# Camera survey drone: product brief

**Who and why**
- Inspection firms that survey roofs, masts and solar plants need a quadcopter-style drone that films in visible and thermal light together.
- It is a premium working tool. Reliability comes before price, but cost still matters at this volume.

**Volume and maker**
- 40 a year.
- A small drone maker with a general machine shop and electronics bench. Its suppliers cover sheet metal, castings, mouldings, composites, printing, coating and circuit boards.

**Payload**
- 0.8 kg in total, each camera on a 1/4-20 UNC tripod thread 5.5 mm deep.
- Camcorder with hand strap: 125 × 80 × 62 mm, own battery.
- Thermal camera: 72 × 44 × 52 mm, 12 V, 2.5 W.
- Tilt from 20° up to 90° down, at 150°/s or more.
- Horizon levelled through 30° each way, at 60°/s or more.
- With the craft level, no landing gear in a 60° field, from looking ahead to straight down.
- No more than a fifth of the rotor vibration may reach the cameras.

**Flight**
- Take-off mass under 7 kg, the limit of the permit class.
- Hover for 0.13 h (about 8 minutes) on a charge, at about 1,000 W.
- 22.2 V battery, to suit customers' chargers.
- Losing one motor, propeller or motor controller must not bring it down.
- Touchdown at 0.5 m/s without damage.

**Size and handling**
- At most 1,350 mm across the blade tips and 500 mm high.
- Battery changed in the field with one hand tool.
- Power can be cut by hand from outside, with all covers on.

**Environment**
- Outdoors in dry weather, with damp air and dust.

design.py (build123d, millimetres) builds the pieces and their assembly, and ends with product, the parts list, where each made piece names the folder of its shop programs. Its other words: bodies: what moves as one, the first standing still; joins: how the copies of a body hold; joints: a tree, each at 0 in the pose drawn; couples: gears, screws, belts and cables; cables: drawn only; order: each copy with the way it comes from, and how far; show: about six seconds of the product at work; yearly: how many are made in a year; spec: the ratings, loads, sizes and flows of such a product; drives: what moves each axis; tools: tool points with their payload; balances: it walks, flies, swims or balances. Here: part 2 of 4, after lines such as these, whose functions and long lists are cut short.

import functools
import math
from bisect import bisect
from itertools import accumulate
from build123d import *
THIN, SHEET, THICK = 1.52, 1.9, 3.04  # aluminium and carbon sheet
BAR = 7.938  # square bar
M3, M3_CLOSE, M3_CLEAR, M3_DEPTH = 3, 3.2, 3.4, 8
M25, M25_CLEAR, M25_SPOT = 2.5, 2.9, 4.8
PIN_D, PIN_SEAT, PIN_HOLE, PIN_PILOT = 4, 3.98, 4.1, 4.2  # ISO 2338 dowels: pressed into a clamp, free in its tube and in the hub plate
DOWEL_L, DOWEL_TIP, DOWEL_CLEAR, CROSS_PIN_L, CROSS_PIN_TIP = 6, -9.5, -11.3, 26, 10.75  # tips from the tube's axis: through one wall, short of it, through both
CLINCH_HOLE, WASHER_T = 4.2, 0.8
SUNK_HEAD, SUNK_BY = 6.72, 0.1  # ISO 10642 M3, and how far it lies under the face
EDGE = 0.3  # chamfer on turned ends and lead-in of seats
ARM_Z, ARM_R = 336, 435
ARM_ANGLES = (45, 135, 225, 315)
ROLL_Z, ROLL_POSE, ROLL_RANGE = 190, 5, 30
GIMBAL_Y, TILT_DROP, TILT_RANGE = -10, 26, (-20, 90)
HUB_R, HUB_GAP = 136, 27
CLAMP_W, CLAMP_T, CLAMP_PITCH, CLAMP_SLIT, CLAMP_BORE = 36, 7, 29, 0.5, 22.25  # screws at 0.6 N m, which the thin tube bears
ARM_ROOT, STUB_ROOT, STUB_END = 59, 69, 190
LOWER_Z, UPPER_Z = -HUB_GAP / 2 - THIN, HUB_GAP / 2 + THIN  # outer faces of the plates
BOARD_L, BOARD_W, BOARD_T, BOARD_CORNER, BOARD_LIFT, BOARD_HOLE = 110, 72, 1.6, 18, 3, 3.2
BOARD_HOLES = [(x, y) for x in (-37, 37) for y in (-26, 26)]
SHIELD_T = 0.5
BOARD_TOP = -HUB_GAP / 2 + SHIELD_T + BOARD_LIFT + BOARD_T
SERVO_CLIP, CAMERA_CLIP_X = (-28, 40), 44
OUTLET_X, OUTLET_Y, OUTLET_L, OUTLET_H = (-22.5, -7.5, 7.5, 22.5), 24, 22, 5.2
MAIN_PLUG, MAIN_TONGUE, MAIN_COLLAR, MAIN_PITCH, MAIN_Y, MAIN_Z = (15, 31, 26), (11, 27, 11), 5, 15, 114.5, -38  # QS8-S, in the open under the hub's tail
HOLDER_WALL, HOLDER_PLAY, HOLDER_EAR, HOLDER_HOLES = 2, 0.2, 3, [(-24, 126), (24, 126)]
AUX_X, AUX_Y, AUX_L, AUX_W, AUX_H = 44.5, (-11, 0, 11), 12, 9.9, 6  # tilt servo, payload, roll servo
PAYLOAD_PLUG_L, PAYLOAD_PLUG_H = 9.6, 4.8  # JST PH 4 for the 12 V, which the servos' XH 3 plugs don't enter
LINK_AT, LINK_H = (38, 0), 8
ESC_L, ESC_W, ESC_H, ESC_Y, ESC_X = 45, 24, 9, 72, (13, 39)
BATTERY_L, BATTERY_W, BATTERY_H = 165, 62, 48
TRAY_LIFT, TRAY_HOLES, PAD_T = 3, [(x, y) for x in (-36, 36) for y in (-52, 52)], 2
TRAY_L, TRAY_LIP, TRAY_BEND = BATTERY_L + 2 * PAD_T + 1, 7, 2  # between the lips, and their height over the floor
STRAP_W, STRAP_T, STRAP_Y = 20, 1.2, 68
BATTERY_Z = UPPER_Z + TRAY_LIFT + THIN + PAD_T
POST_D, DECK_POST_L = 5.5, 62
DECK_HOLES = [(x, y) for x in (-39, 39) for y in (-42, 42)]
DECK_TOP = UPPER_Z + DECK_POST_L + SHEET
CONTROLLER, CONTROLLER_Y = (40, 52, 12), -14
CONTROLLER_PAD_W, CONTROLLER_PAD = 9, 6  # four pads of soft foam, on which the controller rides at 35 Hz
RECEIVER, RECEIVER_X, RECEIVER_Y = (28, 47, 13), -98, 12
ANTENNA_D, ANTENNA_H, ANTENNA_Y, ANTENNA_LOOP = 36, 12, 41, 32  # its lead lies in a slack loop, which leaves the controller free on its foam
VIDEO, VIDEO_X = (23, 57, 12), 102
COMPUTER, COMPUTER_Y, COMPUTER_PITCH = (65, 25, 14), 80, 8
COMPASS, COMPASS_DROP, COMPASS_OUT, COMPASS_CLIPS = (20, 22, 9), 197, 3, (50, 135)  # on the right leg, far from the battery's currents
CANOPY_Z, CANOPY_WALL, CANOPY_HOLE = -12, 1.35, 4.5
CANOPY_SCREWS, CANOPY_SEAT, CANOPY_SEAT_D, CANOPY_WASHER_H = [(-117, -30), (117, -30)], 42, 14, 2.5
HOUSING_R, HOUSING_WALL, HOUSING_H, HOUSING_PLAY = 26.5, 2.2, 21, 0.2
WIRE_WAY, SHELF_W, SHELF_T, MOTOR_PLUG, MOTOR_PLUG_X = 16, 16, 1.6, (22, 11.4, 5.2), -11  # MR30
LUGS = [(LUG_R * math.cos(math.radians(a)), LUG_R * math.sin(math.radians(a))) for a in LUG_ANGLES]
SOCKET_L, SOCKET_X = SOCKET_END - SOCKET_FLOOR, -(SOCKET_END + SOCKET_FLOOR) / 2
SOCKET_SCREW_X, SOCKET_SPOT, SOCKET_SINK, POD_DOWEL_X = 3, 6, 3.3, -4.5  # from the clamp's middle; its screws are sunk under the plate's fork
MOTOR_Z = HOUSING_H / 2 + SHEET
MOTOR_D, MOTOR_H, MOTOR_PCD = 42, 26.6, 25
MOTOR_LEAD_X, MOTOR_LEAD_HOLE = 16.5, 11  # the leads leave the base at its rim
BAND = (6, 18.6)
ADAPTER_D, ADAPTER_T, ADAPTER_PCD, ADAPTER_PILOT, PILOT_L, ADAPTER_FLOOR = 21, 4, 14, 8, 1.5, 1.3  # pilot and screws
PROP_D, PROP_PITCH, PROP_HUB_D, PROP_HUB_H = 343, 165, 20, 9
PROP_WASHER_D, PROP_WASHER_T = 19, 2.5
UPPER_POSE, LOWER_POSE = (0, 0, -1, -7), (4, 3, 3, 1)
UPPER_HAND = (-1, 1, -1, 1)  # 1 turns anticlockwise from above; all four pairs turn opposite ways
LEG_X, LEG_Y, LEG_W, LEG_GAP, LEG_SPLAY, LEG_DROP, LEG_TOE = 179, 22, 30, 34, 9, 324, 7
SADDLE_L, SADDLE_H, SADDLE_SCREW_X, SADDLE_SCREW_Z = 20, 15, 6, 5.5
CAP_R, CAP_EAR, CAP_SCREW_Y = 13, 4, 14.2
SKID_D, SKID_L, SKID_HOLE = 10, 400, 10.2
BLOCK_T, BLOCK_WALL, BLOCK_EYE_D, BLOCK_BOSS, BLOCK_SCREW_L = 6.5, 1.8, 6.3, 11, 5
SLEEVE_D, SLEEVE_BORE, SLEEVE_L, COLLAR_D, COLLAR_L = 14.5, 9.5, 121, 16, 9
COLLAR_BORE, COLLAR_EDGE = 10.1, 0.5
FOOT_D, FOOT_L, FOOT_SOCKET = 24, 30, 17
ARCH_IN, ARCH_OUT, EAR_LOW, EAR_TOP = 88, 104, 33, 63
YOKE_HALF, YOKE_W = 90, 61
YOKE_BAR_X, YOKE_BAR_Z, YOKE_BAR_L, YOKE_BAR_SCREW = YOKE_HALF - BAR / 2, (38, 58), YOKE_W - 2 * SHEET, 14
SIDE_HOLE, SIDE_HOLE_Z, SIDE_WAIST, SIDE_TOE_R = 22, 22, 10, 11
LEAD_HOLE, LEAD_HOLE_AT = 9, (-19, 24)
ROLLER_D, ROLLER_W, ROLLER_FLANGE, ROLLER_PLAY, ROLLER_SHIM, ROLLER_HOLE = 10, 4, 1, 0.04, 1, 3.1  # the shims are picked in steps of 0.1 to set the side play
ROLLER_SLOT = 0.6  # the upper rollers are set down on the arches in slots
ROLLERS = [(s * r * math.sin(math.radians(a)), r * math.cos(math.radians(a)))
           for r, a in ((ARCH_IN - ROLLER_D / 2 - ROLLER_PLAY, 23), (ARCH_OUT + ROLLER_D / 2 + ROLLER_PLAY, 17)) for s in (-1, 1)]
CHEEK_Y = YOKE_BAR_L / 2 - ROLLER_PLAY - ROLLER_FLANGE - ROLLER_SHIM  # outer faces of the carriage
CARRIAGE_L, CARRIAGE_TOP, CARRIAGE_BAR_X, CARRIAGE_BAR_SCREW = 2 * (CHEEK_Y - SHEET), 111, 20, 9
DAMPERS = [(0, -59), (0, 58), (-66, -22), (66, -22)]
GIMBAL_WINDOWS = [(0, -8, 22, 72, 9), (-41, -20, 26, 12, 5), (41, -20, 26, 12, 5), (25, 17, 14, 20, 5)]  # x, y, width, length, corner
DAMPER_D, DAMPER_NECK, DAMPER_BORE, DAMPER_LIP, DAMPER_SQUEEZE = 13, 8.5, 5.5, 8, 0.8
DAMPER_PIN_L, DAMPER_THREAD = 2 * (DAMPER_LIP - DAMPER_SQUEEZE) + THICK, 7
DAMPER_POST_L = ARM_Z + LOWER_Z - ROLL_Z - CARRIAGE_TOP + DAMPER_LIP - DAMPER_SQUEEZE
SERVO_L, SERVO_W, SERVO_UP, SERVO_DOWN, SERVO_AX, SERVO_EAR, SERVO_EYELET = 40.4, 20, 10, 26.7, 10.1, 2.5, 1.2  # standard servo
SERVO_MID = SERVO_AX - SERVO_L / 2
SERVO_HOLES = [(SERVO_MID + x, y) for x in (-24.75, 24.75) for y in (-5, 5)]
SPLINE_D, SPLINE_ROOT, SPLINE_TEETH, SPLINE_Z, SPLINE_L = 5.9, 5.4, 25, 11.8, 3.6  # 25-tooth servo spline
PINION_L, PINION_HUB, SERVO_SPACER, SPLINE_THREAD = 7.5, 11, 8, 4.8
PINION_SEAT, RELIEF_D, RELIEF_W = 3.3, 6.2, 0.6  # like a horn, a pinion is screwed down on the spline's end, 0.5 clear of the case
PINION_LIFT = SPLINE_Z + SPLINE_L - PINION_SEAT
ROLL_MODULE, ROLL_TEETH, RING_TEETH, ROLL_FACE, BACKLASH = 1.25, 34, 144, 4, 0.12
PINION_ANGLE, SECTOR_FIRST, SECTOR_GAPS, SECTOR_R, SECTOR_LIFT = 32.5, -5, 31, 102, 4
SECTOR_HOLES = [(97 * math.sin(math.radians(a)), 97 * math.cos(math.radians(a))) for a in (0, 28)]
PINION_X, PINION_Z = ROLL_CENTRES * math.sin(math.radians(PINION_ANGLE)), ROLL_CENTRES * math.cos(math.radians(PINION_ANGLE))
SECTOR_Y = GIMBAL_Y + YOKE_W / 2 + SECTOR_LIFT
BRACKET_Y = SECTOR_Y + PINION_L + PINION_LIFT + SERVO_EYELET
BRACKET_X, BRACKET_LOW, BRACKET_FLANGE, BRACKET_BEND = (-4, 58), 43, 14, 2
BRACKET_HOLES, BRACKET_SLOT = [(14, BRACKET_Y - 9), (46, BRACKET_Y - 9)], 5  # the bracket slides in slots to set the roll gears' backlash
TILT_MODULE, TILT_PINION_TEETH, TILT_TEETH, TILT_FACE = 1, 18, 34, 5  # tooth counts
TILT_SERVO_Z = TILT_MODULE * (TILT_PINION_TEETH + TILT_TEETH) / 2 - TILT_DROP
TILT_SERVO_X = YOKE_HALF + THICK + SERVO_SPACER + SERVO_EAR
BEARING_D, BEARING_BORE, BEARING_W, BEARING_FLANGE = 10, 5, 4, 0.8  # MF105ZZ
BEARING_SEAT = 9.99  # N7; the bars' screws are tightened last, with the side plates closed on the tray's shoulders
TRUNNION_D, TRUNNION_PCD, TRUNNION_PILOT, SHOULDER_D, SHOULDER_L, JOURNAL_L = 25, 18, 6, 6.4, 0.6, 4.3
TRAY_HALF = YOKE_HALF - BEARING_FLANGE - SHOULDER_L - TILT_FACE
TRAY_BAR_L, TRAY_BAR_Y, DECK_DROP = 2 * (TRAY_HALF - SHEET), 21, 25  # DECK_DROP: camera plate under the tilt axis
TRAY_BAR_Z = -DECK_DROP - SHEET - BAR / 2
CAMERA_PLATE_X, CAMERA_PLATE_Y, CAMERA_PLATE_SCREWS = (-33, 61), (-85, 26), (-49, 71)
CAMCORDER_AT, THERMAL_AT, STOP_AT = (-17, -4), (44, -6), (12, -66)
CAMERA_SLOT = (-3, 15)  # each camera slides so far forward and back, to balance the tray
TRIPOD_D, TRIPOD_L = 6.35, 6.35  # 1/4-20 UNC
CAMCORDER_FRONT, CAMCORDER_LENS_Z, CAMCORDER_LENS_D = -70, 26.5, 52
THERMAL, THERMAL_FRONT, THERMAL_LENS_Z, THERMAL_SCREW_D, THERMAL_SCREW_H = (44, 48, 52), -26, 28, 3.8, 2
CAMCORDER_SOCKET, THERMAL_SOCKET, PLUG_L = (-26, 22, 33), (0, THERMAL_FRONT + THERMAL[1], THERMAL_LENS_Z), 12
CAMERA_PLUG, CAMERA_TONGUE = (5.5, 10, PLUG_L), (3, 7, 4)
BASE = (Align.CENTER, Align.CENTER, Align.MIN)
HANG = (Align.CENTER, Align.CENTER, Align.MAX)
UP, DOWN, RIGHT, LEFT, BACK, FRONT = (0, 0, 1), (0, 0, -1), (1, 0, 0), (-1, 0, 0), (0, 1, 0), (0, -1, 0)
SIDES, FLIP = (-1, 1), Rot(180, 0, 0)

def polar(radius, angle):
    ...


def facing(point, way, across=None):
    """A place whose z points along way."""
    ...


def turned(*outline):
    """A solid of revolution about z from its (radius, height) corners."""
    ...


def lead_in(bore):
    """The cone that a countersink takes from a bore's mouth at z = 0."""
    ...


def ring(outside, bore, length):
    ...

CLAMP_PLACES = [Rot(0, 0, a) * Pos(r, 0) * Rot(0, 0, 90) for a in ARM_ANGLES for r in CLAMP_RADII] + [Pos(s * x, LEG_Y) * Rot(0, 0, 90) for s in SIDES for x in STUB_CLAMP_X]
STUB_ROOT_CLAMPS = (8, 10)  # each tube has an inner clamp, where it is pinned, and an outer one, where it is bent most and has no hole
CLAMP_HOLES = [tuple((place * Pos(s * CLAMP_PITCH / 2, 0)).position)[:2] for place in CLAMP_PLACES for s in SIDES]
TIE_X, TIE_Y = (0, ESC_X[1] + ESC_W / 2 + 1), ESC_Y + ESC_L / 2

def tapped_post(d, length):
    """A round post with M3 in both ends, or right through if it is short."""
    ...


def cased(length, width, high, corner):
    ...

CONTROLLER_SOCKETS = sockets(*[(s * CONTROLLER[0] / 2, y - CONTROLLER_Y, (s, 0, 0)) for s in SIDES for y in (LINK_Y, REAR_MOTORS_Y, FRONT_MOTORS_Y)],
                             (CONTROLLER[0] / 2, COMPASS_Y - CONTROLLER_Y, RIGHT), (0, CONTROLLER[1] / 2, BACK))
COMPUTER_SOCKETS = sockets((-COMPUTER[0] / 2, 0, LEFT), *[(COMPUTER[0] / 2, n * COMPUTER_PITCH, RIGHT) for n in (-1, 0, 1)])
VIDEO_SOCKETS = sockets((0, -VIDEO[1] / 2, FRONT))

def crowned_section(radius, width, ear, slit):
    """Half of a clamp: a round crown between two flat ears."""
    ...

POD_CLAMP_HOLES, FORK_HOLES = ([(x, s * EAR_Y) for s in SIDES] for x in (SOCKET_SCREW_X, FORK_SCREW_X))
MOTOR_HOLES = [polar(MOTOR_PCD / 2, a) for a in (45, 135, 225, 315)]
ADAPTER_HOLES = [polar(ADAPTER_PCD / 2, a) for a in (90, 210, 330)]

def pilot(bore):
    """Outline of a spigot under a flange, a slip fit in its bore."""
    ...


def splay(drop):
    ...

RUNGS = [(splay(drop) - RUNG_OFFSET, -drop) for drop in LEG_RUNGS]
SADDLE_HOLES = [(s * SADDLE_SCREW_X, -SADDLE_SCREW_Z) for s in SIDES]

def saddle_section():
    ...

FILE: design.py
def make_leg_saddle():
    with BuildPart() as saddle:
        extrude(Plane.YZ * saddle_section(), amount=SADDLE_L / 2, both=True)
        with GridLocations(0, 2 * CAP_SCREW_Y, 1, 2):
            Hole(M25 / 2)
        with Locations(*[facing((x, 0, z), BACK) for x, z in SADDLE_HOLES]):
            Hole(M3 / 2)
        Hole(PIN_SEAT / 2)
    return saddle.part


def cap_section():
    return crowned_section(CAP_R, LEG_GAP, CAP_EAR, CLAMP_SLIT)


def make_leg_cap():
    with BuildPart() as cap:
        extrude(Plane.YZ * cap_section(), amount=SADDLE_L / 2, both=True)
        with Locations(*[(0, s * CAP_SCREW_Y, CAP_EAR) for s in SIDES]):
            Cylinder(M25_SPOT / 2, CAP_R, align=BASE, mode=Mode.SUBTRACT)
            Hole(M25_CLEAR / 2)
    return cap.part


def make_skid_rod():
    with BuildPart() as rod:
        Cylinder(SKID_D / 2, SKID_L, align=BASE)
    return rod.part


BLOCK_EYE = (RUNGS[-1][0] - splay(LEG_DROP), RUNGS[-1][1] + LEG_DROP)


def block_section():
    with BuildSketch() as section:
        Circle(SKID_HOLE / 2 + BLOCK_WALL)
        SlotCenterPoint((BLOCK_EYE[0] / 2, BLOCK_EYE[1] / 2), BLOCK_EYE, BLOCK_EYE_D + 2 * BLOCK_WALL)
        RectangleRounded(BLOCK_BOSS, BLOCK_T + 1, 1, align=(Align.MIN, Align.CENTER))
        fillet([v for v in section.vertices() if abs(Vector(v).length - SKID_HOLE / 2 - BLOCK_WALL) < 0.01], 3)
    return section.sketch


def make_skid_block():
    """Set on the rod, it reaches up round the lowest spacer, so that the feet can't roll."""
    with BuildPart() as block:
        extrude(block_section(), amount=BLOCK_T, dir=UP)
        Hole(SKID_HOLE / 2)
        with Locations(BLOCK_EYE):
            Hole(BLOCK_EYE_D / 2)
        with Locations(facing((BLOCK_BOSS, 0, BLOCK_T / 2), RIGHT)):
            Cylinder(M3 / 2, BLOCK_BOSS, align=HANG, mode=Mode.SUBTRACT)
    return block.part


def make_skid_sleeve():
    return ring(SLEEVE_D, SLEEVE_BORE, SLEEVE_L)


def make_skid_collar():
    with BuildPart() as collar:
        Cylinder(COLLAR_D / 2, COLLAR_L, align=BASE)
        chamfer(collar.edges().filter_by(GeomType.CIRCLE), COLLAR_EDGE)
        Hole(COLLAR_BORE / 2)
        add(lead_in(COLLAR_BORE), mode=Mode.SUBTRACT)
        with Locations(facing((0, 0, COLLAR_L / 2), LEFT)):
            Cylinder(M3 / 2, COLLAR_D, align=HANG, mode=Mode.SUBTRACT)
    return collar.part


# ================================================================ gimbal
def tapped_bar(length, cross_holes):
    """Square bar along x, with M3 in both ends and through it along z."""
    with BuildPart() as bar:
        Box(length, BAR, BAR)
        with Locations(*[facing((s * length / 2, 0, 0), (s, 0, 0)) for s in SIDES]):
            Cylinder(M3 / 2, M3_DEPTH, align=HANG, mode=Mode.SUBTRACT)
        with Locations(*[(x, 0) for x in cross_holes]):
            Hole(M3 / 2)
    return bar.part


def make_carriage_bar():
    return tapped_bar(CARRIAGE_L, (-CARRIAGE_BAR_SCREW, CARRIAGE_BAR_SCREW))


def make_yoke_bar():
    return tapped_bar(YOKE_BAR_L, (-YOKE_BAR_SCREW, YOKE_BAR_SCREW))


def make_tray_bar():
    return tapped_bar(TRAY_BAR_L, CAMERA_PLATE_SCREWS)


TOP_PLATE_HOLES = [(s * CARRIAGE_BAR_X, GIMBAL_Y + t * CARRIAGE_BAR_SCREW) for s in SIDES for t in SIDES]
CHEEK_HOLES = [(s * CARRIAGE_BAR_X, CARRIAGE_TOP - BAR / 2) for s in SIDES]


def make_gimbal_plate():
    """Cross-shaped plate on the dampers."""
    with BuildPart() as plate:
        with BuildSketch() as outline:
            Polygon((-9, -69), (9, -69), (28, -38), (76, -32), (76, -13), (40, -2), (40, 22), (55, 28), (55, 46), (22, 46), (9, 68), (-9, 68), (-30, 4), (-76, -13), (-76, -32), (-28, -38), align=None)
            fillet(outline.vertices(), 6)
            with Locations(*DAMPERS):
                Circle(DAMPER_NECK / 2, mode=Mode.SUBTRACT)
            with Locations(*TOP_PLATE_HOLES):
                Circle(M3_CLEAR / 2, mode=Mode.SUBTRACT)
            with Locations(*BRACKET_HOLES):
                SlotCenterToCenter(BRACKET_SLOT, M3_CLEAR, mode=Mode.SUBTRACT)
            for x, y, *size in GIMBAL_WINDOWS:
                with Locations((x, y)):
                    RectangleRounded(*size, mode=Mode.SUBTRACT)
        extrude(amount=THICK)
    return plate.part


DAMPER_POST = [(0, 0), (DAMPER_BORE / 2 - EDGE, 0), (DAMPER_BORE / 2, EDGE), (DAMPER_BORE / 2, DAMPER_PIN_L), (6, DAMPER_PIN_L), (6, DAMPER_POST_L - EDGE), (6 - EDGE, DAMPER_POST_L), (0, DAMPER_POST_L)]


def make_damper_post():
    with BuildPart() as post:
        add(turned(*DAMPER_POST))
        with Locations(Pos(0, 0, DAMPER_POST_L), FLIP):
            Cylinder(M3 / 2, DAMPER_THREAD, align=HANG, mode=Mode.SUBTRACT)
    return post.part


def make_carriage_cheek():
    (x_in, z_in), (x_out, _) = ROLLERS[1], ROLLERS[3]
    with BuildPart() as cheek:
        with BuildSketch() as outline:
            half = [(x_in - 9, z_in - 2), (x_in - 5, z_in - 5), (x_in + 5, z_in - 5), (x_out + 5, CARRIAGE_TOP - 0.2)]
            Polygon(*half, *[(-x, z) for x, z in reversed(half)], align=None)
            fillet(outline.vertices(), 4)
            with Locations(*ROLLERS[:2]):
                Circle(ROLLER_HOLE / 2, mode=Mode.SUBTRACT)
            with Locations(*ROLLERS[2:]):
                SlotCenterToCenter(ROLLER_SLOT, ROLLER_HOLE + 0.1, rotation=90, mode=Mode.SUBTRACT)
            with Locations(*CHEEK_HOLES):
                Circle(M3_CLEAR / 2, mode=Mode.SUBTRACT)
            with Locations((0, 91)):
                SlotOverall(46, 16, mode=Mode.SUBTRACT)
        extrude(amount=SHEET)
    return cheek.part


def make_roller_spacer():
    return tapped_post(POST_D, CARRIAGE_L)


ROLL_SERVO_HOLES = [(PINION_X + x, PINION_Z + z) for x, z in SERVO_HOLES]


def servo_cutouts():
    with BuildSketch() as cutouts:
        with Locations((PINION_X + SERVO_MID, PINION_Z)):
            RectangleRounded(SERVO_L + 0.8, SERVO_W + 0.8, 1)
        with Locations(*ROLL_SERVO_HOLES):
            Circle(M3_CLEAR / 2)
    return cutouts.sketch


def make_servo_bracket():
    """Angle that hangs the roll servo behind the rear arch."""
    with BuildPart() as bracket:
        with BuildSketch(Plane.YZ.offset(BRACKET_X[0])) as section:
            Polygon((0, BRACKET_LOW), (SHEET, BRACKET_LOW), (SHEET, CARRIAGE_TOP), (-BRACKET_FLANGE, CARRIAGE_TOP), (-BRACKET_FLANGE, CARRIAGE_TOP - SHEET), (0, CARRIAGE_TOP - SHEET), align=None)
            fillet(section.vertices().sort_by_distance((SHEET, CARRIAGE_TOP, 0))[0], BRACKET_BEND + SHEET)
            fillet(section.vertices().sort_by_distance((0, CARRIAGE_TOP - SHEET, 0))[0], BRACKET_BEND)
        extrude(amount=BRACKET_X[1] - BRACKET_X[0])
        with BuildSketch(Plane.XZ):
            add(servo_cutouts())
        extrude(amount=-SHEET, mode=Mode.SUBTRACT)
        with Locations(*[(x, y - BRACKET_Y, CARRIAGE_TOP) for x, y in BRACKET_HOLES]):
            Cylinder(CLINCH_HOLE / 2, SHEET, align=HANG, mode=Mode.SUBTRACT)
    return bracket.part


YOKE_BARS = [(s * YOKE_BAR_X, z) for s in SIDES for z in YOKE_BAR_Z]
ARCH_HOLES = YOKE_BARS + SECTOR_HOLES + [(-x, z) for x, z in SECTOR_HOLES[1:]]


def make_arch():
    with BuildPart() as arch:
        with BuildSketch() as outline:
            Circle(ARCH_OUT)
            Rectangle(2 * YOKE_HALF, 2 * EAR_TOP)
            Circle(ARCH_IN, mode=Mode.SUBTRACT)
            with Locations((0, EAR_LOW)):
                Rectangle(2 * YOKE_HALF - 0.2, ARCH_OUT, align=(Align.CENTER, Align.MIN), mode=Mode.INTERSECT)
            fillet([v for v in outline.vertices() if abs(v.Y - EAR_TOP) < 0.01 and abs(v.X) < YOKE_HALF - 1], 2.5)
            with Locations(*ARCH_HOLES):
                Circle(M3_CLOSE / 2, mode=Mode.SUBTRACT)
        extrude(amount=SHEET)
    return arch.part


SIDE_HOLES = [(s * YOKE_BAR_SCREW, z) for s in SIDES for z in YOKE_BAR_Z]
TILT_SERVO_HOLES = [(y, TILT_SERVO_Z - x) for x, y in SERVO_HOLES]


def yoke_side(holes, inside):
    """Shield-shaped side plate with the tilt bearing's seat; holes are (y, z, diameter), inside is the face toward the tray."""
    half = YOKE_W / 2
    toe = polar(SIDE_TOE_R, -35)
    toe = (toe[0], toe[1] - TILT_DROP)
    with BuildPart() as side:
        with BuildSketch() as outline:
            with BuildLine() as edge:
                Polyline((0, EAR_TOP), (half, EAR_TOP), (half, SIDE_WAIST + 8))
                RadiusArc((half, SIDE_WAIST + 8), toe, 72)
                RadiusArc(toe, (0, -TILT_DROP - SIDE_TOE_R), SIDE_TOE_R)
                mirror(edge.line, Plane.YZ)
            make_face()
            for y, z, d in holes + [(0, -TILT_DROP, BEARING_SEAT)] + [(y, z, M3_CLEAR) for y, z in SIDE_HOLES]:
                with Locations((y, z)):
                    Circle(d / 2, mode=Mode.SUBTRACT)
        extrude(amount=THICK)
        chamfer([edge for edge in side.edges().filter_by(GeomType.CIRCLE) if abs(2 * edge.radius - BEARING_SEAT) < 0.01 and abs(edge.center().Z - inside) < 0.01], EDGE)
    return side.part


def make_servo_side():
    with BuildPart() as side:
        add(yoke_side([(0, TILT_SERVO_Z, 21), (*LEAD_HOLE_AT, LEAD_HOLE)], THICK))
        with Locations(*[(y, z, THICK) for y, z in TILT_SERVO_HOLES]):  # sunk under the yoke's bar and the tilt gear
            CounterSinkHole(M3_CLEAR / 2, SUNK_HEAD / 2 + SUNK_BY, THICK, 90)
    return side.part


def make_plain_side():
    return yoke_side([(0, SIDE_HOLE_Z, SIDE_HOLE)], 0)


def spur_outline(module, teeth):
    """20 degree involute teeth, one of them on +x."""
    pitch = module * teeth / 2
    base, tip, root = pitch * math.cos(math.radians(20)), pitch + module, pitch - 1.25 * module
    involute = lambda r: math.tan(a := math.acos(min(base / r, 1))) - a
    half = lambda r: math.degrees((math.pi * module - BACKLASH) / (4 * pitch) + involute(pitch) - involute(r))
    start = max(base, root + 0.05)
    with BuildSketch() as outline:
        with BuildLine():
            for k in range(teeth):
                at = 360 * k / teeth
                for s in SIDES:
                    Line(polar(root, at + s * half(start)), polar(start, at + s * half(start)))
                    ThreePointArc(*[polar(r, at + s * half(r)) for r in (start, pitch, tip)])
                Line(polar(tip, at - half(tip)), polar(tip, at + half(tip)))
                Line(polar(root, at + half(start)), polar(root, at + 360 / teeth - half(start)))
        make_face()
    return outline.sketch


SPLINE = [polar((SPLINE_ROOT if k % 2 else SPLINE_D) / 2, 180 * k / SPLINE_TEETH) for k in range(2 * SPLINE_TEETH)]


def servo_pinion(module, teeth, face):
    with BuildPart() as pinion:
        Cylinder(PINION_HUB / 2, PINION_L, align=BASE)
        extrude(Plane.XY.offset(PINION_L - face) * spur_outline(module, teeth), amount=face, dir=UP)
        with BuildSketch():
            Polygon(*SPLINE, align=None)
        extrude(amount=PINION_SEAT, mode=Mode.SUBTRACT)
        with Locations((0, 0, PINION_SEAT)):
            Cylinder(RELIEF_D / 2, RELIEF_W, align=HANG, mode=Mode.SUBTRACT)  # room for the broach's chips
        Hole(M3_CLEAR / 2)
        add(lead_in(SPLINE_D), mode=Mode.SUBTRACT)
    return pinion.part


def make_roll_pinion():
    return servo_pinion(ROLL_MODULE, ROLL_TEETH, ROLL_FACE)


def make_tilt_pinion():
    return servo_pinion(TILT_MODULE, TILT_PINION_TEETH, TILT_FACE)


RING_R, RING_STEP = ROLL_MODULE * RING_TEETH / 2, 360 / RING_TEETH
RING_TIP, GAP_HALF, GAP_ROOT = RING_R - 0.9 * ROLL_MODULE, (math.pi * ROLL_MODULE / 2 + BACKLASH) / 2, 0.62
SECTOR_FIXINGS = SECTOR_HOLES + [YOKE_BARS[3]]


def ring_gap():
    """One tooth gap of the ring, on +y: its mouth and where its flank meets the round root."""
    lean = math.radians(20 - RING_STEP / 4)
    mouth, root = GAP_HALF + (RING_R - RING_TIP) * math.tan(lean), GAP_ROOT * math.cos(lean)
    return (mouth, RING_TIP), (root, RING_R + (GAP_HALF - root) / math.tan(lean))


def sector_blank():
    at = lambda radius, k: polar(radius, 90 - SECTOR_FIRST - k * RING_STEP)
    with BuildSketch() as blank:
        with BuildLine():
            for radius in (RING_TIP, SECTOR_R):
                RadiusArc(at(radius, -1), at(radius, SECTOR_GAPS), radius)
            for k in (-1, SECTOR_GAPS):
                Line(at(RING_TIP, k), at(SECTOR_R, k))
        make_face()
        with Locations(SECTOR_FIXINGS[2]):
            Circle(4.5)
        fillet([v for v in blank.vertices() if abs((Vector(v) - Vector(SECTOR_FIXINGS[2])).length - 4.5) < 0.01 and abs(Vector(v).length - SECTOR_R) < 0.01], 2.5)
    return blank.sketch


def make_roll_sector():
    """Part of an inside-toothed ring."""
    (mx, my), (rx, ry) = ring_gap()
    with BuildSketch() as gap:
        with BuildLine():
            Polyline((rx, ry), (mx, my), (0, my - 1), (-mx, my), (-rx, ry))
            RadiusArc((-rx, ry), (rx, ry), GAP_ROOT)
        make_face()
    with BuildPart() as sector:
        with BuildSketch():
            add(sector_blank())
            with PolarLocations(0, SECTOR_GAPS, -SECTOR_FIRST, -SECTOR_GAPS * RING_STEP):
                add(gap.sketch, mode=Mode.SUBTRACT)
            with Locations(*SECTOR_FIXINGS):
                Circle(M3_CLOSE / 2, mode=Mode.SUBTRACT)
        extrude(amount=ROLL_FACE)
    return sector.part


TRUNNION_HOLES = [polar(TRUNNION_PCD / 2, a) for a in (90, 210, 330)]
JOURNAL = [(SHOULDER_D / 2, TILT_FACE), (SHOULDER_D / 2, TILT_FACE + SHOULDER_L), (BEARING_BORE / 2, TILT_FACE + SHOULDER_L),
           (BEARING_BORE / 2, TILT_FACE + SHOULDER_L + JOURNAL_L - EDGE), (BEARING_BORE / 2 - EDGE, TILT_FACE + SHOULDER_L + JOURNAL_L), (0, TILT_FACE + SHOULDER_L + JOURNAL_L)]
PILOT = pilot(TRUNNION_PILOT)


def trunnion(flange):
    with BuildPart() as piece:
        extrude(flange, amount=TILT_FACE, dir=UP)
        add(turned(*PILOT, *JOURNAL))
        with Locations(*TRUNNION_HOLES):
            Hole(M3 / 2)
    return piece.part


def make_tilt_gear():
    return trunnion(spur_outline(TILT_MODULE, TILT_TEETH))


def make_trunnion():
    return trunnion(Circle(TRUNNION_D / 2))


def make_tray_side():
    half, low = TRAY_BAR_Y + 4.5, TRAY_BAR_Z - 4.5
    with BuildPart() as side:
        with BuildSketch() as outline:
            Polygon((-half, low), (half, low), (half, -10), (9, 14), (-9, 14), (-half, -10), align=None)
            fillet(outline.vertices().group_by(Axis.Y)[0], 1.5)
            fillet([v for v in outline.vertices() if v.Y > -11], 10)
            Circle(TRUNNION_PILOT / 2, mode=Mode.SUBTRACT)
            with Locations(*TRUNNION_HOLES, *[(s * TRAY_BAR_Y, TRAY_BAR_Z) for s in SIDES]):
                Circle(M3_CLEAR / 2, mode=Mode.SUBTRACT)
        extrude(amount=SHEET)
        with Locations(Pos(0, 0, SHEET) * FLIP):
            add(lead_in(TRUNNION_PILOT), mode=Mode.SUBTRACT)
    return side.part


CAMERA_PLATE_HOLES = [(x, s * TRAY_BAR_Y) for x in CAMERA_PLATE_SCREWS for s in SIDES]


def make_camera_plate():
    (x0, x1), (y0, y1) = CAMERA_PLATE_X, CAMERA_PLATE_Y
    with BuildPart() as plate:
        with BuildSketch() as outline:
            with Locations(((x0 + x1) / 2, (y0 + y1) / 2)):
                Rectangle(x1 - x0, y1 - y0)
            with Locations(*[(sum(CAMERA_PLATE_SCREWS) / 2, s * TRAY_BAR_Y) for s in SIDES]):
                Rectangle(CAMERA_PLATE_SCREWS[1] - CAMERA_PLATE_SCREWS[0] + 10, 10)
            fillet(outline.vertices(), 1)
            with Locations(*CAMERA_PLATE_HOLES, STOP_AT):
                Circle(M3_CLEAR / 2, mode=Mode.SUBTRACT)
            with Locations(*[(x, y + sum(CAMERA_SLOT) / 2) for x, y in (CAMCORDER_AT, THERMAL_AT)]):
                SlotCenterToCenter(CAMERA_SLOT[1] - CAMERA_SLOT[0], TRIPOD_D + 0.35, rotation=90, mode=Mode.SUBTRACT)
        extrude(amount=SHEET)
    return plate.part


def make_servo_case():
    with BuildPart() as case:
        with BuildSketch(Plane.XY.offset(-SERVO_DOWN)):
            with Locations((SERVO_MID, 0)):
                RectangleRounded(SERVO_L, SERVO_W, 1)
        extrude(amount=SERVO_UP + SERVO_DOWN)
        for z in (5, -21):  # seams between lid, middle and floor
            with BuildSketch(Plane.XY.offset(z)):
                with Locations((SERVO_MID, 0)):
                    Rectangle(SERVO_L + 1, SERVO_W + 1)
                    Rectangle(SERVO_L - 0.6, SERVO_W - 0.6, mode=Mode.SUBTRACT)
            extrude(amount=EDGE, mode=Mode.SUBTRACT)
        with BuildSketch():
            with Locations((SERVO_MID, 0)):
                RectangleRounded(56, SERVO_W - 1, 1.6)
        extrude(amount=SERVO_EAR)
        with Locations(*SERVO_HOLES):
            Cylinder(3, SERVO_EYELET, align=HANG)
            Hole(M3_CLEAR / 2)
        with Locations((0, 0, SERVO_UP)):
            Cylinder(6.5, 1.6, align=BASE)
        with Locations((0, 0, SPLINE_Z)):
            Cylinder(SPLINE_D / 2 + 0.03, 9, align=HANG, mode=Mode.SUBTRACT)
    return case.part


def make_servo_output():
    with BuildPart() as output:
        with Locations((0, 0, SPLINE_Z)):
            Cylinder(SPLINE_D / 2, 8.95, align=HANG)
        with BuildSketch(Plane.XY.offset(SPLINE_Z)):
            Polygon(*SPLINE, align=None)
        extrude(amount=SPLINE_L)
        with Locations((0, 0, SPLINE_Z + SPLINE_L)):
            Cylinder(M3 / 2, SPLINE_THREAD, align=HANG, mode=Mode.SUBTRACT)
    return output.part


# ================================================================ cameras, from their tripod sockets
def make_camcorder_body():
    front = CAMCORDER_FRONT
    with BuildPart() as body:
        for y, left, right, high, corner in ((front + 7, -24, 22, 50, 13), (-45, -27, 23, 51, 12), (-10, -29, 23, 52, 12), (20, -28, 23, 53, 11), (40, -24, 22, 52, 9)):  # shell with the grip
            with BuildSketch(Plane.XZ.offset(-y)):
                with Locations(((left + right) / 2, high / 2)):
                    RectangleRounded(right - left, high, corner)
        loft()
        with Locations((0, -8, 0)):
            Box(40, 92, 8, align=BASE)  # sole
        with Locations(facing((0, front, CAMCORDER_LENS_Z), BACK)):
            add(turned((0, 0), (CAMCORDER_LENS_D / 2 - 0.3, 0), (CAMCORDER_LENS_D / 2, 8), (25.5, 22), (22, 45), (0, 45)))  # lens barrel
        for y, wide, high in ((front + 5, 29, 56), (-38, 30, 59), (0, 27, 59), (41, 26, 60)):  # top housing
            with BuildSketch(Plane.XZ.offset(-y)):
                with Locations((2, high - 10)):
                    RectangleRounded(wide, 20, 5)
        loft()
        with BuildSketch(Plane.YZ.offset(20)):  # folded screen
            with Locations((-11, 27)):
                RectangleRounded(96, 44, 4)
        extrude(amount=11)
        with Locations((24, -11, 49)):
            Box(0.8, 100, 5, mode=Mode.SUBTRACT)
        with BuildSketch(Plane.XZ.offset(-40)):  # viewfinder and eyecup
            with Locations((2, 50)):
                RectangleRounded(24, 18, 6)
        extrude(amount=-9)
        with BuildSketch(Plane.XZ.offset(-47)):
            with Locations((2, 50)):
                RectangleRounded(31, 24, 8)
        extrude(amount=-8)
        with Locations((2, 22, 58.5)):
            Box(11, 10, 3.5, align=BASE)
        with Locations((2, 8, 58)):
            Cylinder(8.5, 2, align=BASE)
        with Locations((2, 33, 59)):  # mode button
            Box(9, 3, 2, align=BASE)
        with Locations((-12.5, -23, 56)):  # finger slot of the shoe's lid
            Box(4, 15, 2, mode=Mode.SUBTRACT)
        with Locations((-17, -10, 50)):  # seams of the shoulder and of the grip
            Box(0.6, 88, 4, align=BASE, mode=Mode.SUBTRACT)
        with Locations((-26.2, -15, 41)):
            Box(4, 58, 0.6, align=(Align.MAX, Align.CENTER, Align.CENTER), mode=Mode.SUBTRACT)
        with BuildSketch(Plane.XZ.offset(-front - 13)):  # seam behind the front ring
            with Locations((0, CAMCORDER_LENS_Z)):
                Rectangle(CAMCORDER_LENS_D, CAMCORDER_LENS_D, align=(Align.MAX, Align.CENTER))
                Circle(CAMCORDER_LENS_D / 2 - 1, mode=Mode.SUBTRACT)
            Rectangle(30, 4 * CAMCORDER_LENS_D, mode=Mode.SUBTRACT)
        extrude(amount=0.6, mode=Mode.SUBTRACT)
        with BuildSketch(Plane.YZ.offset(-23)):  # cover of the microphone jack
            with Locations((front + 6, 30)):
                RectangleRounded(7, 10, 2.5)
        extrude(amount=-3.5)
        with Locations((2, -30, 59)):  # flash lid
            Box(32, 0.8, 2, mode=Mode.SUBTRACT)
        with Locations((-29, 22, 30)):  # socket bay
            Box(6, 12, 26, mode=Mode.SUBTRACT)
        with Locations(facing(CAMCORDER_SOCKET, LEFT, UP)):
            Box(*CAMERA_TONGUE[:2], CAMERA_TONGUE[2] + 0.3, align=HANG, mode=Mode.SUBTRACT)
        with BuildSketch(Plane.XZ.offset(-front)):  # lens hood
            with Locations((0, CAMCORDER_LENS_Z)):
                RectangleRounded(36, 26, 3)
        extrude(amount=-7, mode=Mode.SUBTRACT)
        with Locations((2, -50, 55.5)):  # seat of the microphone
            Box(23, 24, 6, align=BASE, mode=Mode.SUBTRACT)
        Cylinder(TRIPOD_D / 2, 5.5, align=BASE, mode=Mode.SUBTRACT)
    return body.part


def make_camcorder_bezel():
    r = CAMCORDER_LENS_D / 2
    return turned((r - 2.2, 0), (r - 0.3, 0), (r - 0.5, 1), (r - 2, 1))


def lens(diameter, rim, crown):
    with BuildPart() as glass:
        with BuildSketch(Plane.XZ):
            with BuildLine():
                Polyline((0, crown), (0, 0), (diameter / 2, 0), (diameter / 2, rim))
                TangentArc((0, crown), (diameter / 2, rim), tangent=(1, 0))
            make_face()
        revolve(axis=Axis.Z)
    return glass.part


def make_camcorder_microphone():
    with BuildPart() as grille:
        add(cased(23, 24, 3.6, 1.5))
        with Locations((0, 0, 3.6)):
            Box(1.5, 26, 1.5, mode=Mode.SUBTRACT)
    return grille.part


def make_camcorder_strap():
    """Hand strap with its buckle, its front loop and the end of the lead that is stowed in it."""
    way, buckle = [(-22, 36), (-38, 32), (-47, 10), (-48, -25), (-45, -45), (-41, -58)], Vector(-40, -57, -4)
    with BuildPart() as strap:
        with BuildSketch():
            with BuildLine():
                Spline(*way)
                inner = Spline(*[(x + 2.5 * (k > 0), y - (2.5, 2, 0, 0, 0, 0)[k]) for k, (x, y) in enumerate(way)])
                Line(way[0], inner @ 0)
                Line(way[5], inner @ 1)
            make_face()
        extrude(amount=40, both=True)
        with BuildSketch(Plane.YZ):
            Polygon((40, 16), (40, 28), (18, 29), (5, 27), (-30, 16), (-50, 4), (-58, 0), (-58, -8), (-42, -6), (-15, 1), (10, 6), (24, 16), align=None)
        extrude(amount=-60, mode=Mode.INTERSECT)
        with Locations(buckle):
            Box(6, 8, 10)
        with Locations(facing(buckle, (16, 10, 13), (5, -8, 0))):
            Box(8, 2, 26, align=BASE)
        with Locations(facing(buckle, (17, -17, 0), UP)):
            Box(3, 2, 20, align=BASE)
            with Locations((0, 0, 20)):
                Box(4.5, 3, 6, align=BASE)
        add(make_camcorder_body(), mode=Mode.SUBTRACT)
    return strap.part


def thermal_section():
    with BuildSketch() as section:
        Rectangle(THERMAL[0], THERMAL[2], align=(Align.CENTER, Align.MIN))
        chamfer(section.vertices(), 5)
    return section.sketch


def make_thermal_body():
    with BuildPart() as body:
        extrude(Plane.XZ.offset(-THERMAL_FRONT - 7) * thermal_section(), amount=THERMAL[1] - 7, dir=BACK)
        Cylinder(TRIPOD_D / 2, 5.5, align=BASE, mode=Mode.SUBTRACT)
        with Locations(facing(THERMAL_SOCKET, BACK, UP)):
            Box(*CAMERA_TONGUE[:2], CAMERA_TONGUE[2] + 0.3, align=HANG, mode=Mode.SUBTRACT)
    return body.part


THERMAL_SCREWS = [facing((s * 17, THERMAL_FRONT + THERMAL_SCREW_H + 0.5, z), FRONT) for s in SIDES for z in (7, 45)]

def make_thermal_screw():
    with BuildPart() as head:
        Cylinder(THERMAL_SCREW_D / 2, THERMAL_SCREW_H, align=BASE)
        with BuildSketch(Plane.XY.offset(THERMAL_SCREW_H)):
            RegularPolygon(0.75, 6, major_radius=False)
        extrude(amount=-1, mode=Mode.SUBTRACT)
    return head.part


def make_thermal_face():
    with BuildPart() as face:
        extrude(Plane.XZ.offset(-THERMAL_FRONT) * thermal_section(), amount=7, dir=BACK)
        with Locations(*THERMAL_SCREWS):
            Cylinder(THERMAL_SCREW_D / 2, THERMAL_SCREW_H + 0.5, align=BASE, mode=Mode.SUBTRACT)
        with Locations(facing((0, THERMAL_FRONT, THERMAL_LENS_Z), FRONT)):
            Hole(7)
    return face.part


def make_thermal_barrel():
    with BuildPart() as barrel:
        add(turned((7, 0), (18, 0), (18, 4), (19.5, 4), (19.5, 23), (18.5, 24), (13.5, 24), (9, 19), (9, 17), (7, 17)))
        with Locations((0, 0, 24)):
            with PolarLocations(16, 4):
                Cylinder(0.8, 1.5, align=HANG, mode=Mode.SUBTRACT)
    return barrel.part


# ================================================================ where the copies stand
HUB = Pos(0, 0, ARM_Z)
ARMS = [HUB * Rot(0, 0, a) for a in ARM_ANGLES]
TIPS = [arm * Pos(ARM_R, 0) for arm in ARMS]
POD_CLAMPS = [tip * Pos(SOCKET_X, 0) for tip in TIPS]
MOTORS = [tip * way * Pos(0, 0, MOTOR_Z) for tip in TIPS for way in (Pos(), FLIP)]  # upper, then lower, arm by arm
HANDS = [hand * way for hand in UPPER_HAND for way in (1, -1)]
PROP_Z = MOTOR_Z + MOTOR_H + ADAPTER_T + PROP_HUB_H / 2
PROPS = [Pos(*polar(ARM_R, a), ARM_Z + way * PROP_Z) * Rot(0, 0, pose) for a, upper, lower in zip(ARM_ANGLES, UPPER_POSE, LOWER_POSE) for way, pose in ((1, upper), (-1, lower))]
ADAPTERS = [motor * Pos(0, 0, MOTOR_H) for motor in MOTORS]
SPINNERS = [adapter * Pos(0, 0, ADAPTER_T + PROP_HUB_H + PROP_WASHER_T) for adapter in ADAPTERS]
THREAD_HANDS = [hand for hand in UPPER_HAND for _ in SIDES]  # so that the propeller's drag tightens each nut
LEGS = [HUB * Pos(s * LEG_X, LEG_Y) * Rot(0, 0, 90 - 90 * s) for s in SIDES]  # x points outward
SKID_ENDS = [leg * facing((splay(LEG_DROP), 0, -LEG_DROP), (0, t, 0), DOWN) for leg in LEGS for t in SIDES]
SLEEVE_Z = LEG_GAP / 2 + SHEET
BLOCKS = [leg * facing((splay(LEG_DROP), BLOCK_T - LEG_GAP / 2, -LEG_DROP), FRONT, RIGHT) for leg in LEGS]
COMPASS_PLACES = [LEGS[1] * facing((splay(drop) + COMPASS_OUT, -LEG_GAP / 2, -drop), BACK, (-splay(1), 0, 1)) for drop in (COMPASS_DROP, *COMPASS_CLIPS)]
UNDER_HUB = HUB * Pos(0, 0, LOWER_Z)
FLIGHT_CONTROLLER = HUB * Pos(0, CONTROLLER_Y, DECK_TOP + CONTROLLER_PAD)
PAYLOAD_COMPUTER, TRANSMITTER = UNDER_HUB * Pos(0, COMPUTER_Y) * FLIP, UNDER_HUB * Pos(VIDEO_X, LEG_Y) * FLIP
MAIN_SOCKET = HUB * facing((-MAIN_PLUG[2] / 2, MAIN_Y, MAIN_Z), RIGHT, UP)
PLATE_MIDDLES = [HUB * Pos(0, 0, s * (HUB_GAP + THIN) / 2) for s in SIDES]
CARRIAGE = Pos(0, 0, ROLL_Z)
YOKE = CARRIAGE * Rot(0, ROLL_POSE, 0)
TILT = YOKE * Pos(0, GIMBAL_Y, -TILT_DROP)
CAMCORDER, THERMAL_CAMERA = TILT * Pos(*CAMCORDER_AT, -DECK_DROP), TILT * Pos(*THERMAL_AT, -DECK_DROP)
ROLL_SERVO = CARRIAGE * facing((PINION_X, BRACKET_Y - SERVO_EYELET, PINION_Z), FRONT, RIGHT)
TILT_SERVO = YOKE * facing((-TILT_SERVO_X, GIMBAL_Y, TILT_SERVO_Z), RIGHT, DOWN)
OUTPUTS = [ROLL_SERVO * Rot(0, 0, 90 - PINION_ANGLE), TILT_SERVO]  # each with a tooth in the facing gap
ROLLER_SEATS = [CARRIAGE * facing((x, GIMBAL_Y + t * CHEEK_Y, z), (0, t, 0)) for t in SIDES for x, z in ROLLERS]
TRAY_SIDES = [TILT * facing((s * TRAY_HALF, 0, 0), (s, 0, 0), (0, s, 0)) for s in SIDES]
TILT_BEARINGS = [TILT * facing((s * (YOKE_HALF - BEARING_FLANGE), 0, 0), (s, 0, 0)) for s in SIDES]
ESC_AT = [(s * x, t) for s, t in ((1, 1), (-1, 1), (-1, -1), (1, -1)) for x in reversed(ESC_X)]  # in the motors' order

AT = {
    "Lower hub plate": [HUB * Pos(0, 0, LOWER_Z)],
    "Upper hub plate": [HUB * Pos(0, 0, HUB_GAP / 2)],
    "Tube clamp": [HUB * place * FLIP for place in CLAMP_PLACES],
    "Clamp cap": [HUB * place for place in CLAMP_PLACES],
    "Clamp dowel": [HUB * place * Pos(0, 0, (DOWEL_TIP, DOWEL_CLEAR)[k % 2] - DOWEL_L) for k, place in enumerate(CLAMP_PLACES) if k not in STUB_ROOT_CLAMPS],
    "Stub pin": [place * Pos(0, 0, CROSS_PIN_TIP - CROSS_PIN_L) for place in [HUB * CLAMP_PLACES[k] for k in STUB_ROOT_CLAMPS] + LEGS],
    "Clamp screw, thread lock": [UNDER_HUB * Pos(x, y) * FLIP for x, y in CLAMP_HOLES],
    "Hub plate screw, thread lock": [HUB * Pos(x, y, UPPER_Z) for x, y in CLAMP_HOLES],
    "Arm tube": [arm * facing((ARM_ROOT, 0, 0), RIGHT, DOWN) for arm in ARMS],
    "Tube bush": [arm * facing((ARM_ROOT, 0, 0), LEFT) for arm in ARMS],
    "Leg stub": [HUB * facing((s * STUB_ROOT, LEG_Y, 0), (s, 0, 0), DOWN) for s in SIDES],
    "Tube plug": [HUB * facing((s * STUB_END, LEG_Y, 0), (s, 0, 0)) for s in SIDES],
    "Edge guard": PLATE_MIDDLES[:1],
    "Notch guard": [middle * way for middle in PLATE_MIDDLES for way in (Pos(), Rot(0, 180, 0))],
    "Lead clip": [UNDER_HUB * Pos(SERVO_CLIP) * Rot(180, 0, 90), PAYLOAD_COMPUTER * Pos(-CAMERA_CLIP_X, 0), *COMPASS_PLACES[1:]],
    "Thick lead clip": [PAYLOAD_COMPUTER * Pos(CAMERA_CLIP_X, 0)],
    "Distribution board": [HUB * Pos(0, 0, BOARD_TOP - BOARD_T)],
    "Board shield": [HUB * Pos(0, 0, -HUB_GAP / 2)],
    "Board spacer": [HUB * Pos(x, y, SHIELD_T - HUB_GAP / 2) for x, y in BOARD_HOLES],
    "Board screw": [HUB * Pos(x, y, BOARD_TOP) for x, y in BOARD_HOLES],
    "Board nut": [HUB * Pos(x, y, LOWER_Z) * FLIP for x, y in BOARD_HOLES],
    "Power connector": [HUB * Pos(x, t * (OUTLET_Y + OUTLET_L / 2), BOARD_TOP) for t in SIDES for x in OUTLET_X],
    "Lead connector": [HUB * Pos(AUX_X + AUX_L / 2, y, BOARD_TOP) for y in AUX_Y[::2]],
    "Payload connector": [HUB * Pos(AUX_X + AUX_L - PAYLOAD_PLUG_L / 2, AUX_Y[1], BOARD_TOP)],
    "Controller connector": [HUB * Pos(*LINK_AT, BOARD_TOP)],
    "Battery socket": [MAIN_SOCKET],
    "Battery plug": [MAIN_SOCKET * Pos(0, 0, MAIN_PLUG[2])],
    "Socket holder": [UNDER_HUB],
    "Holder nut": [HUB * Pos(x, y, -HUB_GAP / 2) for x, y in HOLDER_HOLES],
    "Holder washer": [UNDER_HUB * Pos(x, y, -HOLDER_EAR) * FLIP for x, y in HOLDER_HOLES],
    "Holder screw, thread lock": [UNDER_HUB * Pos(x, y, -HOLDER_EAR - WASHER_T) * FLIP for x, y in HOLDER_HOLES],
    "Speed controller": [HUB * Pos(x, t * TIE_Y, -HUB_GAP / 2) for x, t in ESC_AT],
    "Cable tie": [HUB * Pos(s * sum(ESC_X) / 2, t * TIE_Y, LOWER_Z + (ESC_H + THIN) / 2) * Rot(0, 0, 90 - 90 * s) for s in SIDES for t in SIDES],
    "Battery tray": [HUB * Pos(0, 0, UPPER_Z + TRAY_LIFT)],
    "Battery tray spacer": [HUB * Pos(x, y, UPPER_Z) for x, y in TRAY_HOLES],
    "Battery tray screw, thread lock": [HUB * Pos(x, y, BATTERY_Z - PAD_T) for x, y in TRAY_HOLES],
    "Battery tray nut": [HUB * Pos(x, y, HUB_GAP / 2) * FLIP for x, y in TRAY_HOLES],
    "Battery pad": [HUB * Pos(0, 0, BATTERY_Z - PAD_T)],
    "Lip pad": [HUB * facing((0, t * TRAY_L / 2, BATTERY_Z - PAD_T + TRAY_LIP), (0, -t, 0), (t, 0, 0)) for t in SIDES],
    "Battery": [HUB * Pos(0, 0, BATTERY_Z)],
    "Battery strap": [HUB * Pos(0, t * STRAP_Y, BATTERY_Z + (BATTERY_H - PAD_T - THIN) / 2) for t in SIDES],
    "Deck post": [HUB * Pos(x, y, UPPER_Z) for x, y in DECK_HOLES],
    "Deck screw, thread lock": [HUB * Pos(x, y, z) * way for z, way in ((HUB_GAP / 2, FLIP), (DECK_TOP, Pos())) for x, y in DECK_HOLES],
    "Deck": [HUB * Pos(0, 0, DECK_TOP - SHEET)],
    "Controller pad": [FLIGHT_CONTROLLER * Pos(s * (CONTROLLER[0] / 2 - 6), t * (CONTROLLER[1] / 2 - 6), -CONTROLLER_PAD) for s in SIDES for t in SIDES],
    "Flight controller": [FLIGHT_CONTROLLER],
    "Receiver": [HUB * Pos(RECEIVER_X, RECEIVER_Y, UPPER_Z)],
    "Satellite antenna": [HUB * Pos(0, ANTENNA_Y, DECK_TOP)],
    "Compass": COMPASS_PLACES[:1],
    "Video transmitter": [TRANSMITTER],
    "Payload computer": [PAYLOAD_COMPUTER],
    "Signal plug": [case * socket for case, places in ((FLIGHT_CONTROLLER, CONTROLLER_SOCKETS), (PAYLOAD_COMPUTER, COMPUTER_SOCKETS), (TRANSMITTER, VIDEO_SOCKETS)) for socket in places],
    "Canopy": [HUB * Pos(0, 0, CANOPY_Z)],
    "Canopy post": [HUB * Pos(x, y, UPPER_Z) for x, y in CANOPY_SCREWS],
    "Canopy post screw, thread lock": [HUB * Pos(x, y, HUB_GAP / 2) * FLIP for x, y in CANOPY_SCREWS],
    "Canopy washer": [HUB * Pos(x, y, CANOPY_Z + CANOPY_SEAT) for x, y in CANOPY_SCREWS],
    "Canopy screw, nylon patch": [HUB * Pos(x, y, CANOPY_Z + CANOPY_SEAT + CANOPY_WASHER_H) for x, y in CANOPY_SCREWS],
    "Motor housing": TIPS,
    "Pod post": [tip * Pos(x, y, -HOUSING_H / 2) for tip in TIPS for x, y in LUGS],
    "Pod saddle": [clamp * FLIP for clamp in POD_CLAMPS],
    "Pod cap": POD_CLAMPS,
    "Pod dowel": [clamp * Pos(POD_DOWEL_X, 0, DOWEL_TIP - DOWEL_L) for clamp in POD_CLAMPS],
    "Motor connector": [tip * way * Pos(MOTOR_PLUG_X, 0, SHELF_T / 2) for tip in TIPS for way in (Pos(), FLIP)],
    "Socket screw, thread lock": [clamp * Pos(x, y, HOUSING_H / 2 - SOCKET_SINK) for clamp in POD_CLAMPS for x, y in POD_CLAMP_HOLES],
    "Fork screw, thread lock": [clamp * way * Pos(x, y, MOTOR_Z) for clamp in POD_CLAMPS for way in (Pos(), FLIP) for x, y in FORK_HOLES],
    "Motor plate": [motor * Pos(0, 0, -SHEET) for motor in MOTORS],
    "Motor plate screw, thread lock": [motor * Pos(x, y) for motor in MOTORS for x, y in LUGS],
    "Motor screw, thread lock": [motor * Pos(x, y, -SHEET) * FLIP for motor in MOTORS for x, y in MOTOR_HOLES],
    "Motor grommet": [motor * Pos(MOTOR_LEAD_X, 0) for motor in MOTORS],
    "Motor base": MOTORS,
    "Motor stator": MOTORS,
    "Motor bearing": [motor * Pos(0, 0, z) for motor in MOTORS for z in (0, 15.8)],
    "Motor bell": MOTORS,
    "Motor flux ring": [motor * Pos(0, 0, BAND[0]) for motor in MOTORS],
    "Propeller adapter": [place for place, hand in zip(ADAPTERS, THREAD_HANDS) if hand > 0],
    "Left-hand propeller adapter": [place for place, hand in zip(ADAPTERS, THREAD_HANDS) if hand < 0],
    "Adapter screw, thread lock": [adapter * Pos(x, y, ADAPTER_FLOOR) for adapter in ADAPTERS for x, y in ADAPTER_HOLES],
    "Propeller CCW": [place for place, hand in zip(PROPS, HANDS) if hand > 0],
    "Propeller CW": [place for place, hand in zip(PROPS, HANDS) if hand < 0],
    "Propeller washer": [adapter * Pos(0, 0, ADAPTER_T + PROP_HUB_H) for adapter in ADAPTERS],
    "Spinner nut": [place for place, hand in zip(SPINNERS, THREAD_HANDS) if hand > 0],
    "Left-hand spinner nut": [place for place, hand in zip(SPINNERS, THREAD_HANDS) if hand < 0],
    "Leg plate": [leg * facing((0, y, 0), FRONT, RIGHT) for leg in LEGS for y in (-LEG_GAP / 2, SLEEVE_Z)],
    "Leg spacer": [leg * facing((x, -LEG_GAP / 2, z), BACK) for leg in LEGS for x, z in RUNGS],
    "Leg screw, thread lock": [leg * facing((x, t * SLEEVE_Z, z), (0, t, 0)) for leg in LEGS for t in SIDES for x, z in RUNGS],
    "Saddle screw, thread lock": [leg * facing((x, t * SLEEVE_Z, z), (0, t, 0)) for leg in LEGS for t in SIDES for x, z in SADDLE_HOLES],
    "Leg saddle": LEGS,
    "Leg cap": LEGS,
    "Leg cap screw, thread lock": [leg * Pos(0, t * CAP_SCREW_Y, CAP_EAR) for leg in LEGS for t in SIDES],
    "Skid rod": [end * Pos(0, 0, -SKID_L / 2) for end in SKID_ENDS[::2]],
    "Skid block": BLOCKS,
    "Block screw, thread lock": [block * facing((SKID_D / 2 + BLOCK_SCREW_L, 0, BLOCK_T / 2), RIGHT) for block in BLOCKS],
    "Skid sleeve": [end * Pos(0, 0, SLEEVE_Z) for end in SKID_ENDS],
    "Skid collar": [end * Pos(0, 0, SLEEVE_Z + SLEEVE_L) for end in SKID_ENDS],
    "Collar screw, thread lock": [end * facing((SKID_D / 2 + M3, 0, SLEEVE_Z + SLEEVE_L + COLLAR_L / 2), RIGHT) for end in SKID_ENDS],
    "Foot": [end * Pos(0, 0, SKID_L / 2 - FOOT_SOCKET) for end in SKID_ENDS],
    "Damper post": [HUB * Pos(x, y, LOWER_Z - DAMPER_POST_L) for x, y in DAMPERS],
    "Damper screw, thread lock": [HUB * Pos(x, y, z) * way for z, way in ((-HUB_GAP / 2, Pos()), (LOWER_Z - DAMPER_POST_L - 1, FLIP)) for x, y in DAMPERS],
    "Damper washer": [HUB * Pos(x, y, LOWER_Z - DAMPER_POST_L) * FLIP for x, y in DAMPERS],
    "Damper": [CARRIAGE * Pos(x, y, CARRIAGE_TOP) * way for way in (Pos(0, 0, THICK), FLIP) for x, y in DAMPERS],
    "Gimbal plate": [CARRIAGE * Pos(0, 0, CARRIAGE_TOP)],
    "Carriage bar": [CARRIAGE * Pos(x, GIMBAL_Y, z) * Rot(0, 0, 90) for x, z in CHEEK_HOLES],
    "Carriage cheek": [CARRIAGE * facing((0, GIMBAL_Y + y, 0), FRONT, RIGHT) for y in (SHEET - CHEEK_Y, CHEEK_Y)],
    "Carriage screw, thread lock": [CARRIAGE * facing((x, GIMBAL_Y + t * CHEEK_Y, z), (0, t, 0)) for t in SIDES for x, z in CHEEK_HOLES] + [CARRIAGE * Pos(x, y, CARRIAGE_TOP + THICK) for x, y in TOP_PLATE_HOLES],
    "Roller spacer": [CARRIAGE * facing((x, GIMBAL_Y - CARRIAGE_L / 2, z), BACK) for x, z in ROLLERS],
    "Roller shim": ROLLER_SEATS,
    "Roller inner ring": [seat * Pos(0, 0, ROLLER_SHIM) for seat in ROLLER_SEATS],
    "Roller outer ring": [seat * Pos(0, 0, ROLLER_SHIM) for seat in ROLLER_SEATS],
    "Roller screw, thread lock": [seat * Pos(0, 0, ROLLER_SHIM + ROLLER_W) for seat in ROLLER_SEATS],
    "Servo bracket": [CARRIAGE * Pos(0, BRACKET_Y, 0)],
    "Bracket screw, thread lock": [CARRIAGE * Pos(x, y, CARRIAGE_TOP + THICK + WASHER_T) for x, y in BRACKET_HOLES],
    "Bracket nut": [CARRIAGE * Pos(x, y, CARRIAGE_TOP - SHEET) * FLIP for x, y in BRACKET_HOLES],
    "Bracket washer": [CARRIAGE * Pos(x, y, CARRIAGE_TOP + THICK) for x, y in BRACKET_HOLES],
    "Servo case": [ROLL_SERVO, TILT_SERVO],
    "Servo output": OUTPUTS,
    "Roll servo screw": [ROLL_SERVO * Pos(x, y, SERVO_EAR) for x, y in SERVO_HOLES],
    "Roll servo nut": [ROLL_SERVO * Pos(x, y, -SERVO_EYELET - SHEET) * FLIP for x, y in SERVO_HOLES],
    "Spacer screw, thread lock": [TILT_SERVO * Pos(x, y, SERVO_EAR + SERVO_SPACER + THICK - SUNK_BY) for x, y in SERVO_HOLES],
    "Tilt servo screw, thread lock": [TILT_SERVO * Pos(x, y, -SERVO_EYELET) * FLIP for x, y in SERVO_HOLES],
    "Tilt servo spacer": [TILT_SERVO * Pos(x, y, SERVO_EAR) for x, y in SERVO_HOLES],
    "Roll pinion": [OUTPUTS[0] * Pos(0, 0, PINION_LIFT)],
    "Tilt pinion": [OUTPUTS[1] * Pos(0, 0, PINION_LIFT)],
    "Pinion screw, thread lock": [output * Pos(0, 0, PINION_LIFT + PINION_L) for output in OUTPUTS],
    "Arch": [YOKE * facing((0, GIMBAL_Y + y, 0), FRONT, RIGHT) for y in (-YOKE_BAR_L / 2, YOKE_W / 2)],
    "Yoke bar": [YOKE * facing((x, GIMBAL_Y, z), RIGHT, BACK) for x, z in YOKE_BARS],
    "Arch screw, thread lock": [YOKE * facing((x, GIMBAL_Y + t * YOKE_W / 2, z), (0, t, 0)) for t, bars in ((-1, YOKE_BARS), (1, YOKE_BARS[:3])) for x, z in bars],
    "Roll sector": [YOKE * facing((0, SECTOR_Y + ROLL_FACE, 0), FRONT, RIGHT)],
    "Sector spacer": [YOKE * facing((x, SECTOR_Y, z), FRONT) for x, z in SECTOR_FIXINGS],
    "Sector screw": [YOKE * facing((x, GIMBAL_Y + YOKE_BAR_L / 2, z), FRONT) for x, z in SECTOR_HOLES],
    "Sector nut": [YOKE * facing((x, SECTOR_Y + ROLL_FACE, z), BACK) for x, z in SECTOR_HOLES],
    "Sector end screw, thread lock": [YOKE * facing((x, SECTOR_Y + ROLL_FACE, z), BACK) for x, z in SECTOR_FIXINGS[2:]],
    "Servo side plate": [YOKE * facing((-YOKE_HALF - THICK, GIMBAL_Y, 0), RIGHT, BACK)],
    "Lead grommet": [YOKE * facing((-YOKE_HALF, GIMBAL_Y + LEAD_HOLE_AT[0], LEAD_HOLE_AT[1]), RIGHT)],
    "Plain side plate": [YOKE * facing((YOKE_HALF, GIMBAL_Y, 0), RIGHT, BACK)],
    "Side plate screw, thread lock": [YOKE * facing((s * (YOKE_HALF + THICK), GIMBAL_Y + y, z), (s, 0, 0)) for s in SIDES for y, z in SIDE_HOLES],
    "Tilt bearing outer ring": TILT_BEARINGS,
    "Tilt bearing inner ring": TILT_BEARINGS,
    "Tilt gear": TRAY_SIDES[:1],
    "Trunnion": TRAY_SIDES[1:],
    "Tray side": [side * Pos(0, 0, -SHEET) for side in TRAY_SIDES],
    "Trunnion screw, thread lock": [side * Pos(x, y, -SHEET) * FLIP for side in TRAY_SIDES for x, y in TRUNNION_HOLES],
    "Tray bar": [TILT * Pos(0, t * TRAY_BAR_Y, TRAY_BAR_Z) for t in SIDES],
    "Tray screw, thread lock": [side * Pos(t * TRAY_BAR_Y, TRAY_BAR_Z) for side in TRAY_SIDES for t in SIDES] + [TILT * Pos(x, y, -DECK_DROP) for x, y in CAMERA_PLATE_HOLES],
    "Camera plate": [TILT * Pos(0, 0, -DECK_DROP - SHEET)],
    "Camera screw, nylon patch": [camera * Pos(0, 0, -SHEET) * FLIP for camera in (CAMCORDER, THERMAL_CAMERA)],
    "Stop washer": [TILT * Pos(*STOP_AT, -DECK_DROP)],
    "Stop screw": [TILT * Pos(*STOP_AT, WASHER_T - DECK_DROP)],
    "Stop nut": [TILT * Pos(*STOP_AT, -DECK_DROP - SHEET) * FLIP],
    "Camcorder body": [CAMCORDER],
    "Camcorder strap": [CAMCORDER],
    "Camcorder bezel": [CAMCORDER * facing((0, CAMCORDER_FRONT, CAMCORDER_LENS_Z), FRONT)],
    "Camcorder lens": [CAMCORDER * facing((0, CAMCORDER_FRONT + 7, CAMCORDER_LENS_Z), FRONT)],
    "Camcorder lens ring": [CAMCORDER * facing((0, CAMCORDER_FRONT + 7, CAMCORDER_LENS_Z), FRONT)],
    "Camcorder microphone": [CAMCORDER * Pos(2, -50, 55.5)],
    "Thermal camera body": [THERMAL_CAMERA],
    "Thermal camera face": [THERMAL_CAMERA],
    "Thermal camera screw": [THERMAL_CAMERA * place for place in THERMAL_SCREWS],
    "Thermal camera barrel": [THERMAL_CAMERA * facing((0, THERMAL_FRONT, THERMAL_LENS_Z), FRONT, RIGHT)],
    "Camera plug": [CAMCORDER * facing(CAMCORDER_SOCKET, LEFT, UP), THERMAL_CAMERA * facing(THERMAL_SOCKET, BACK, UP)],
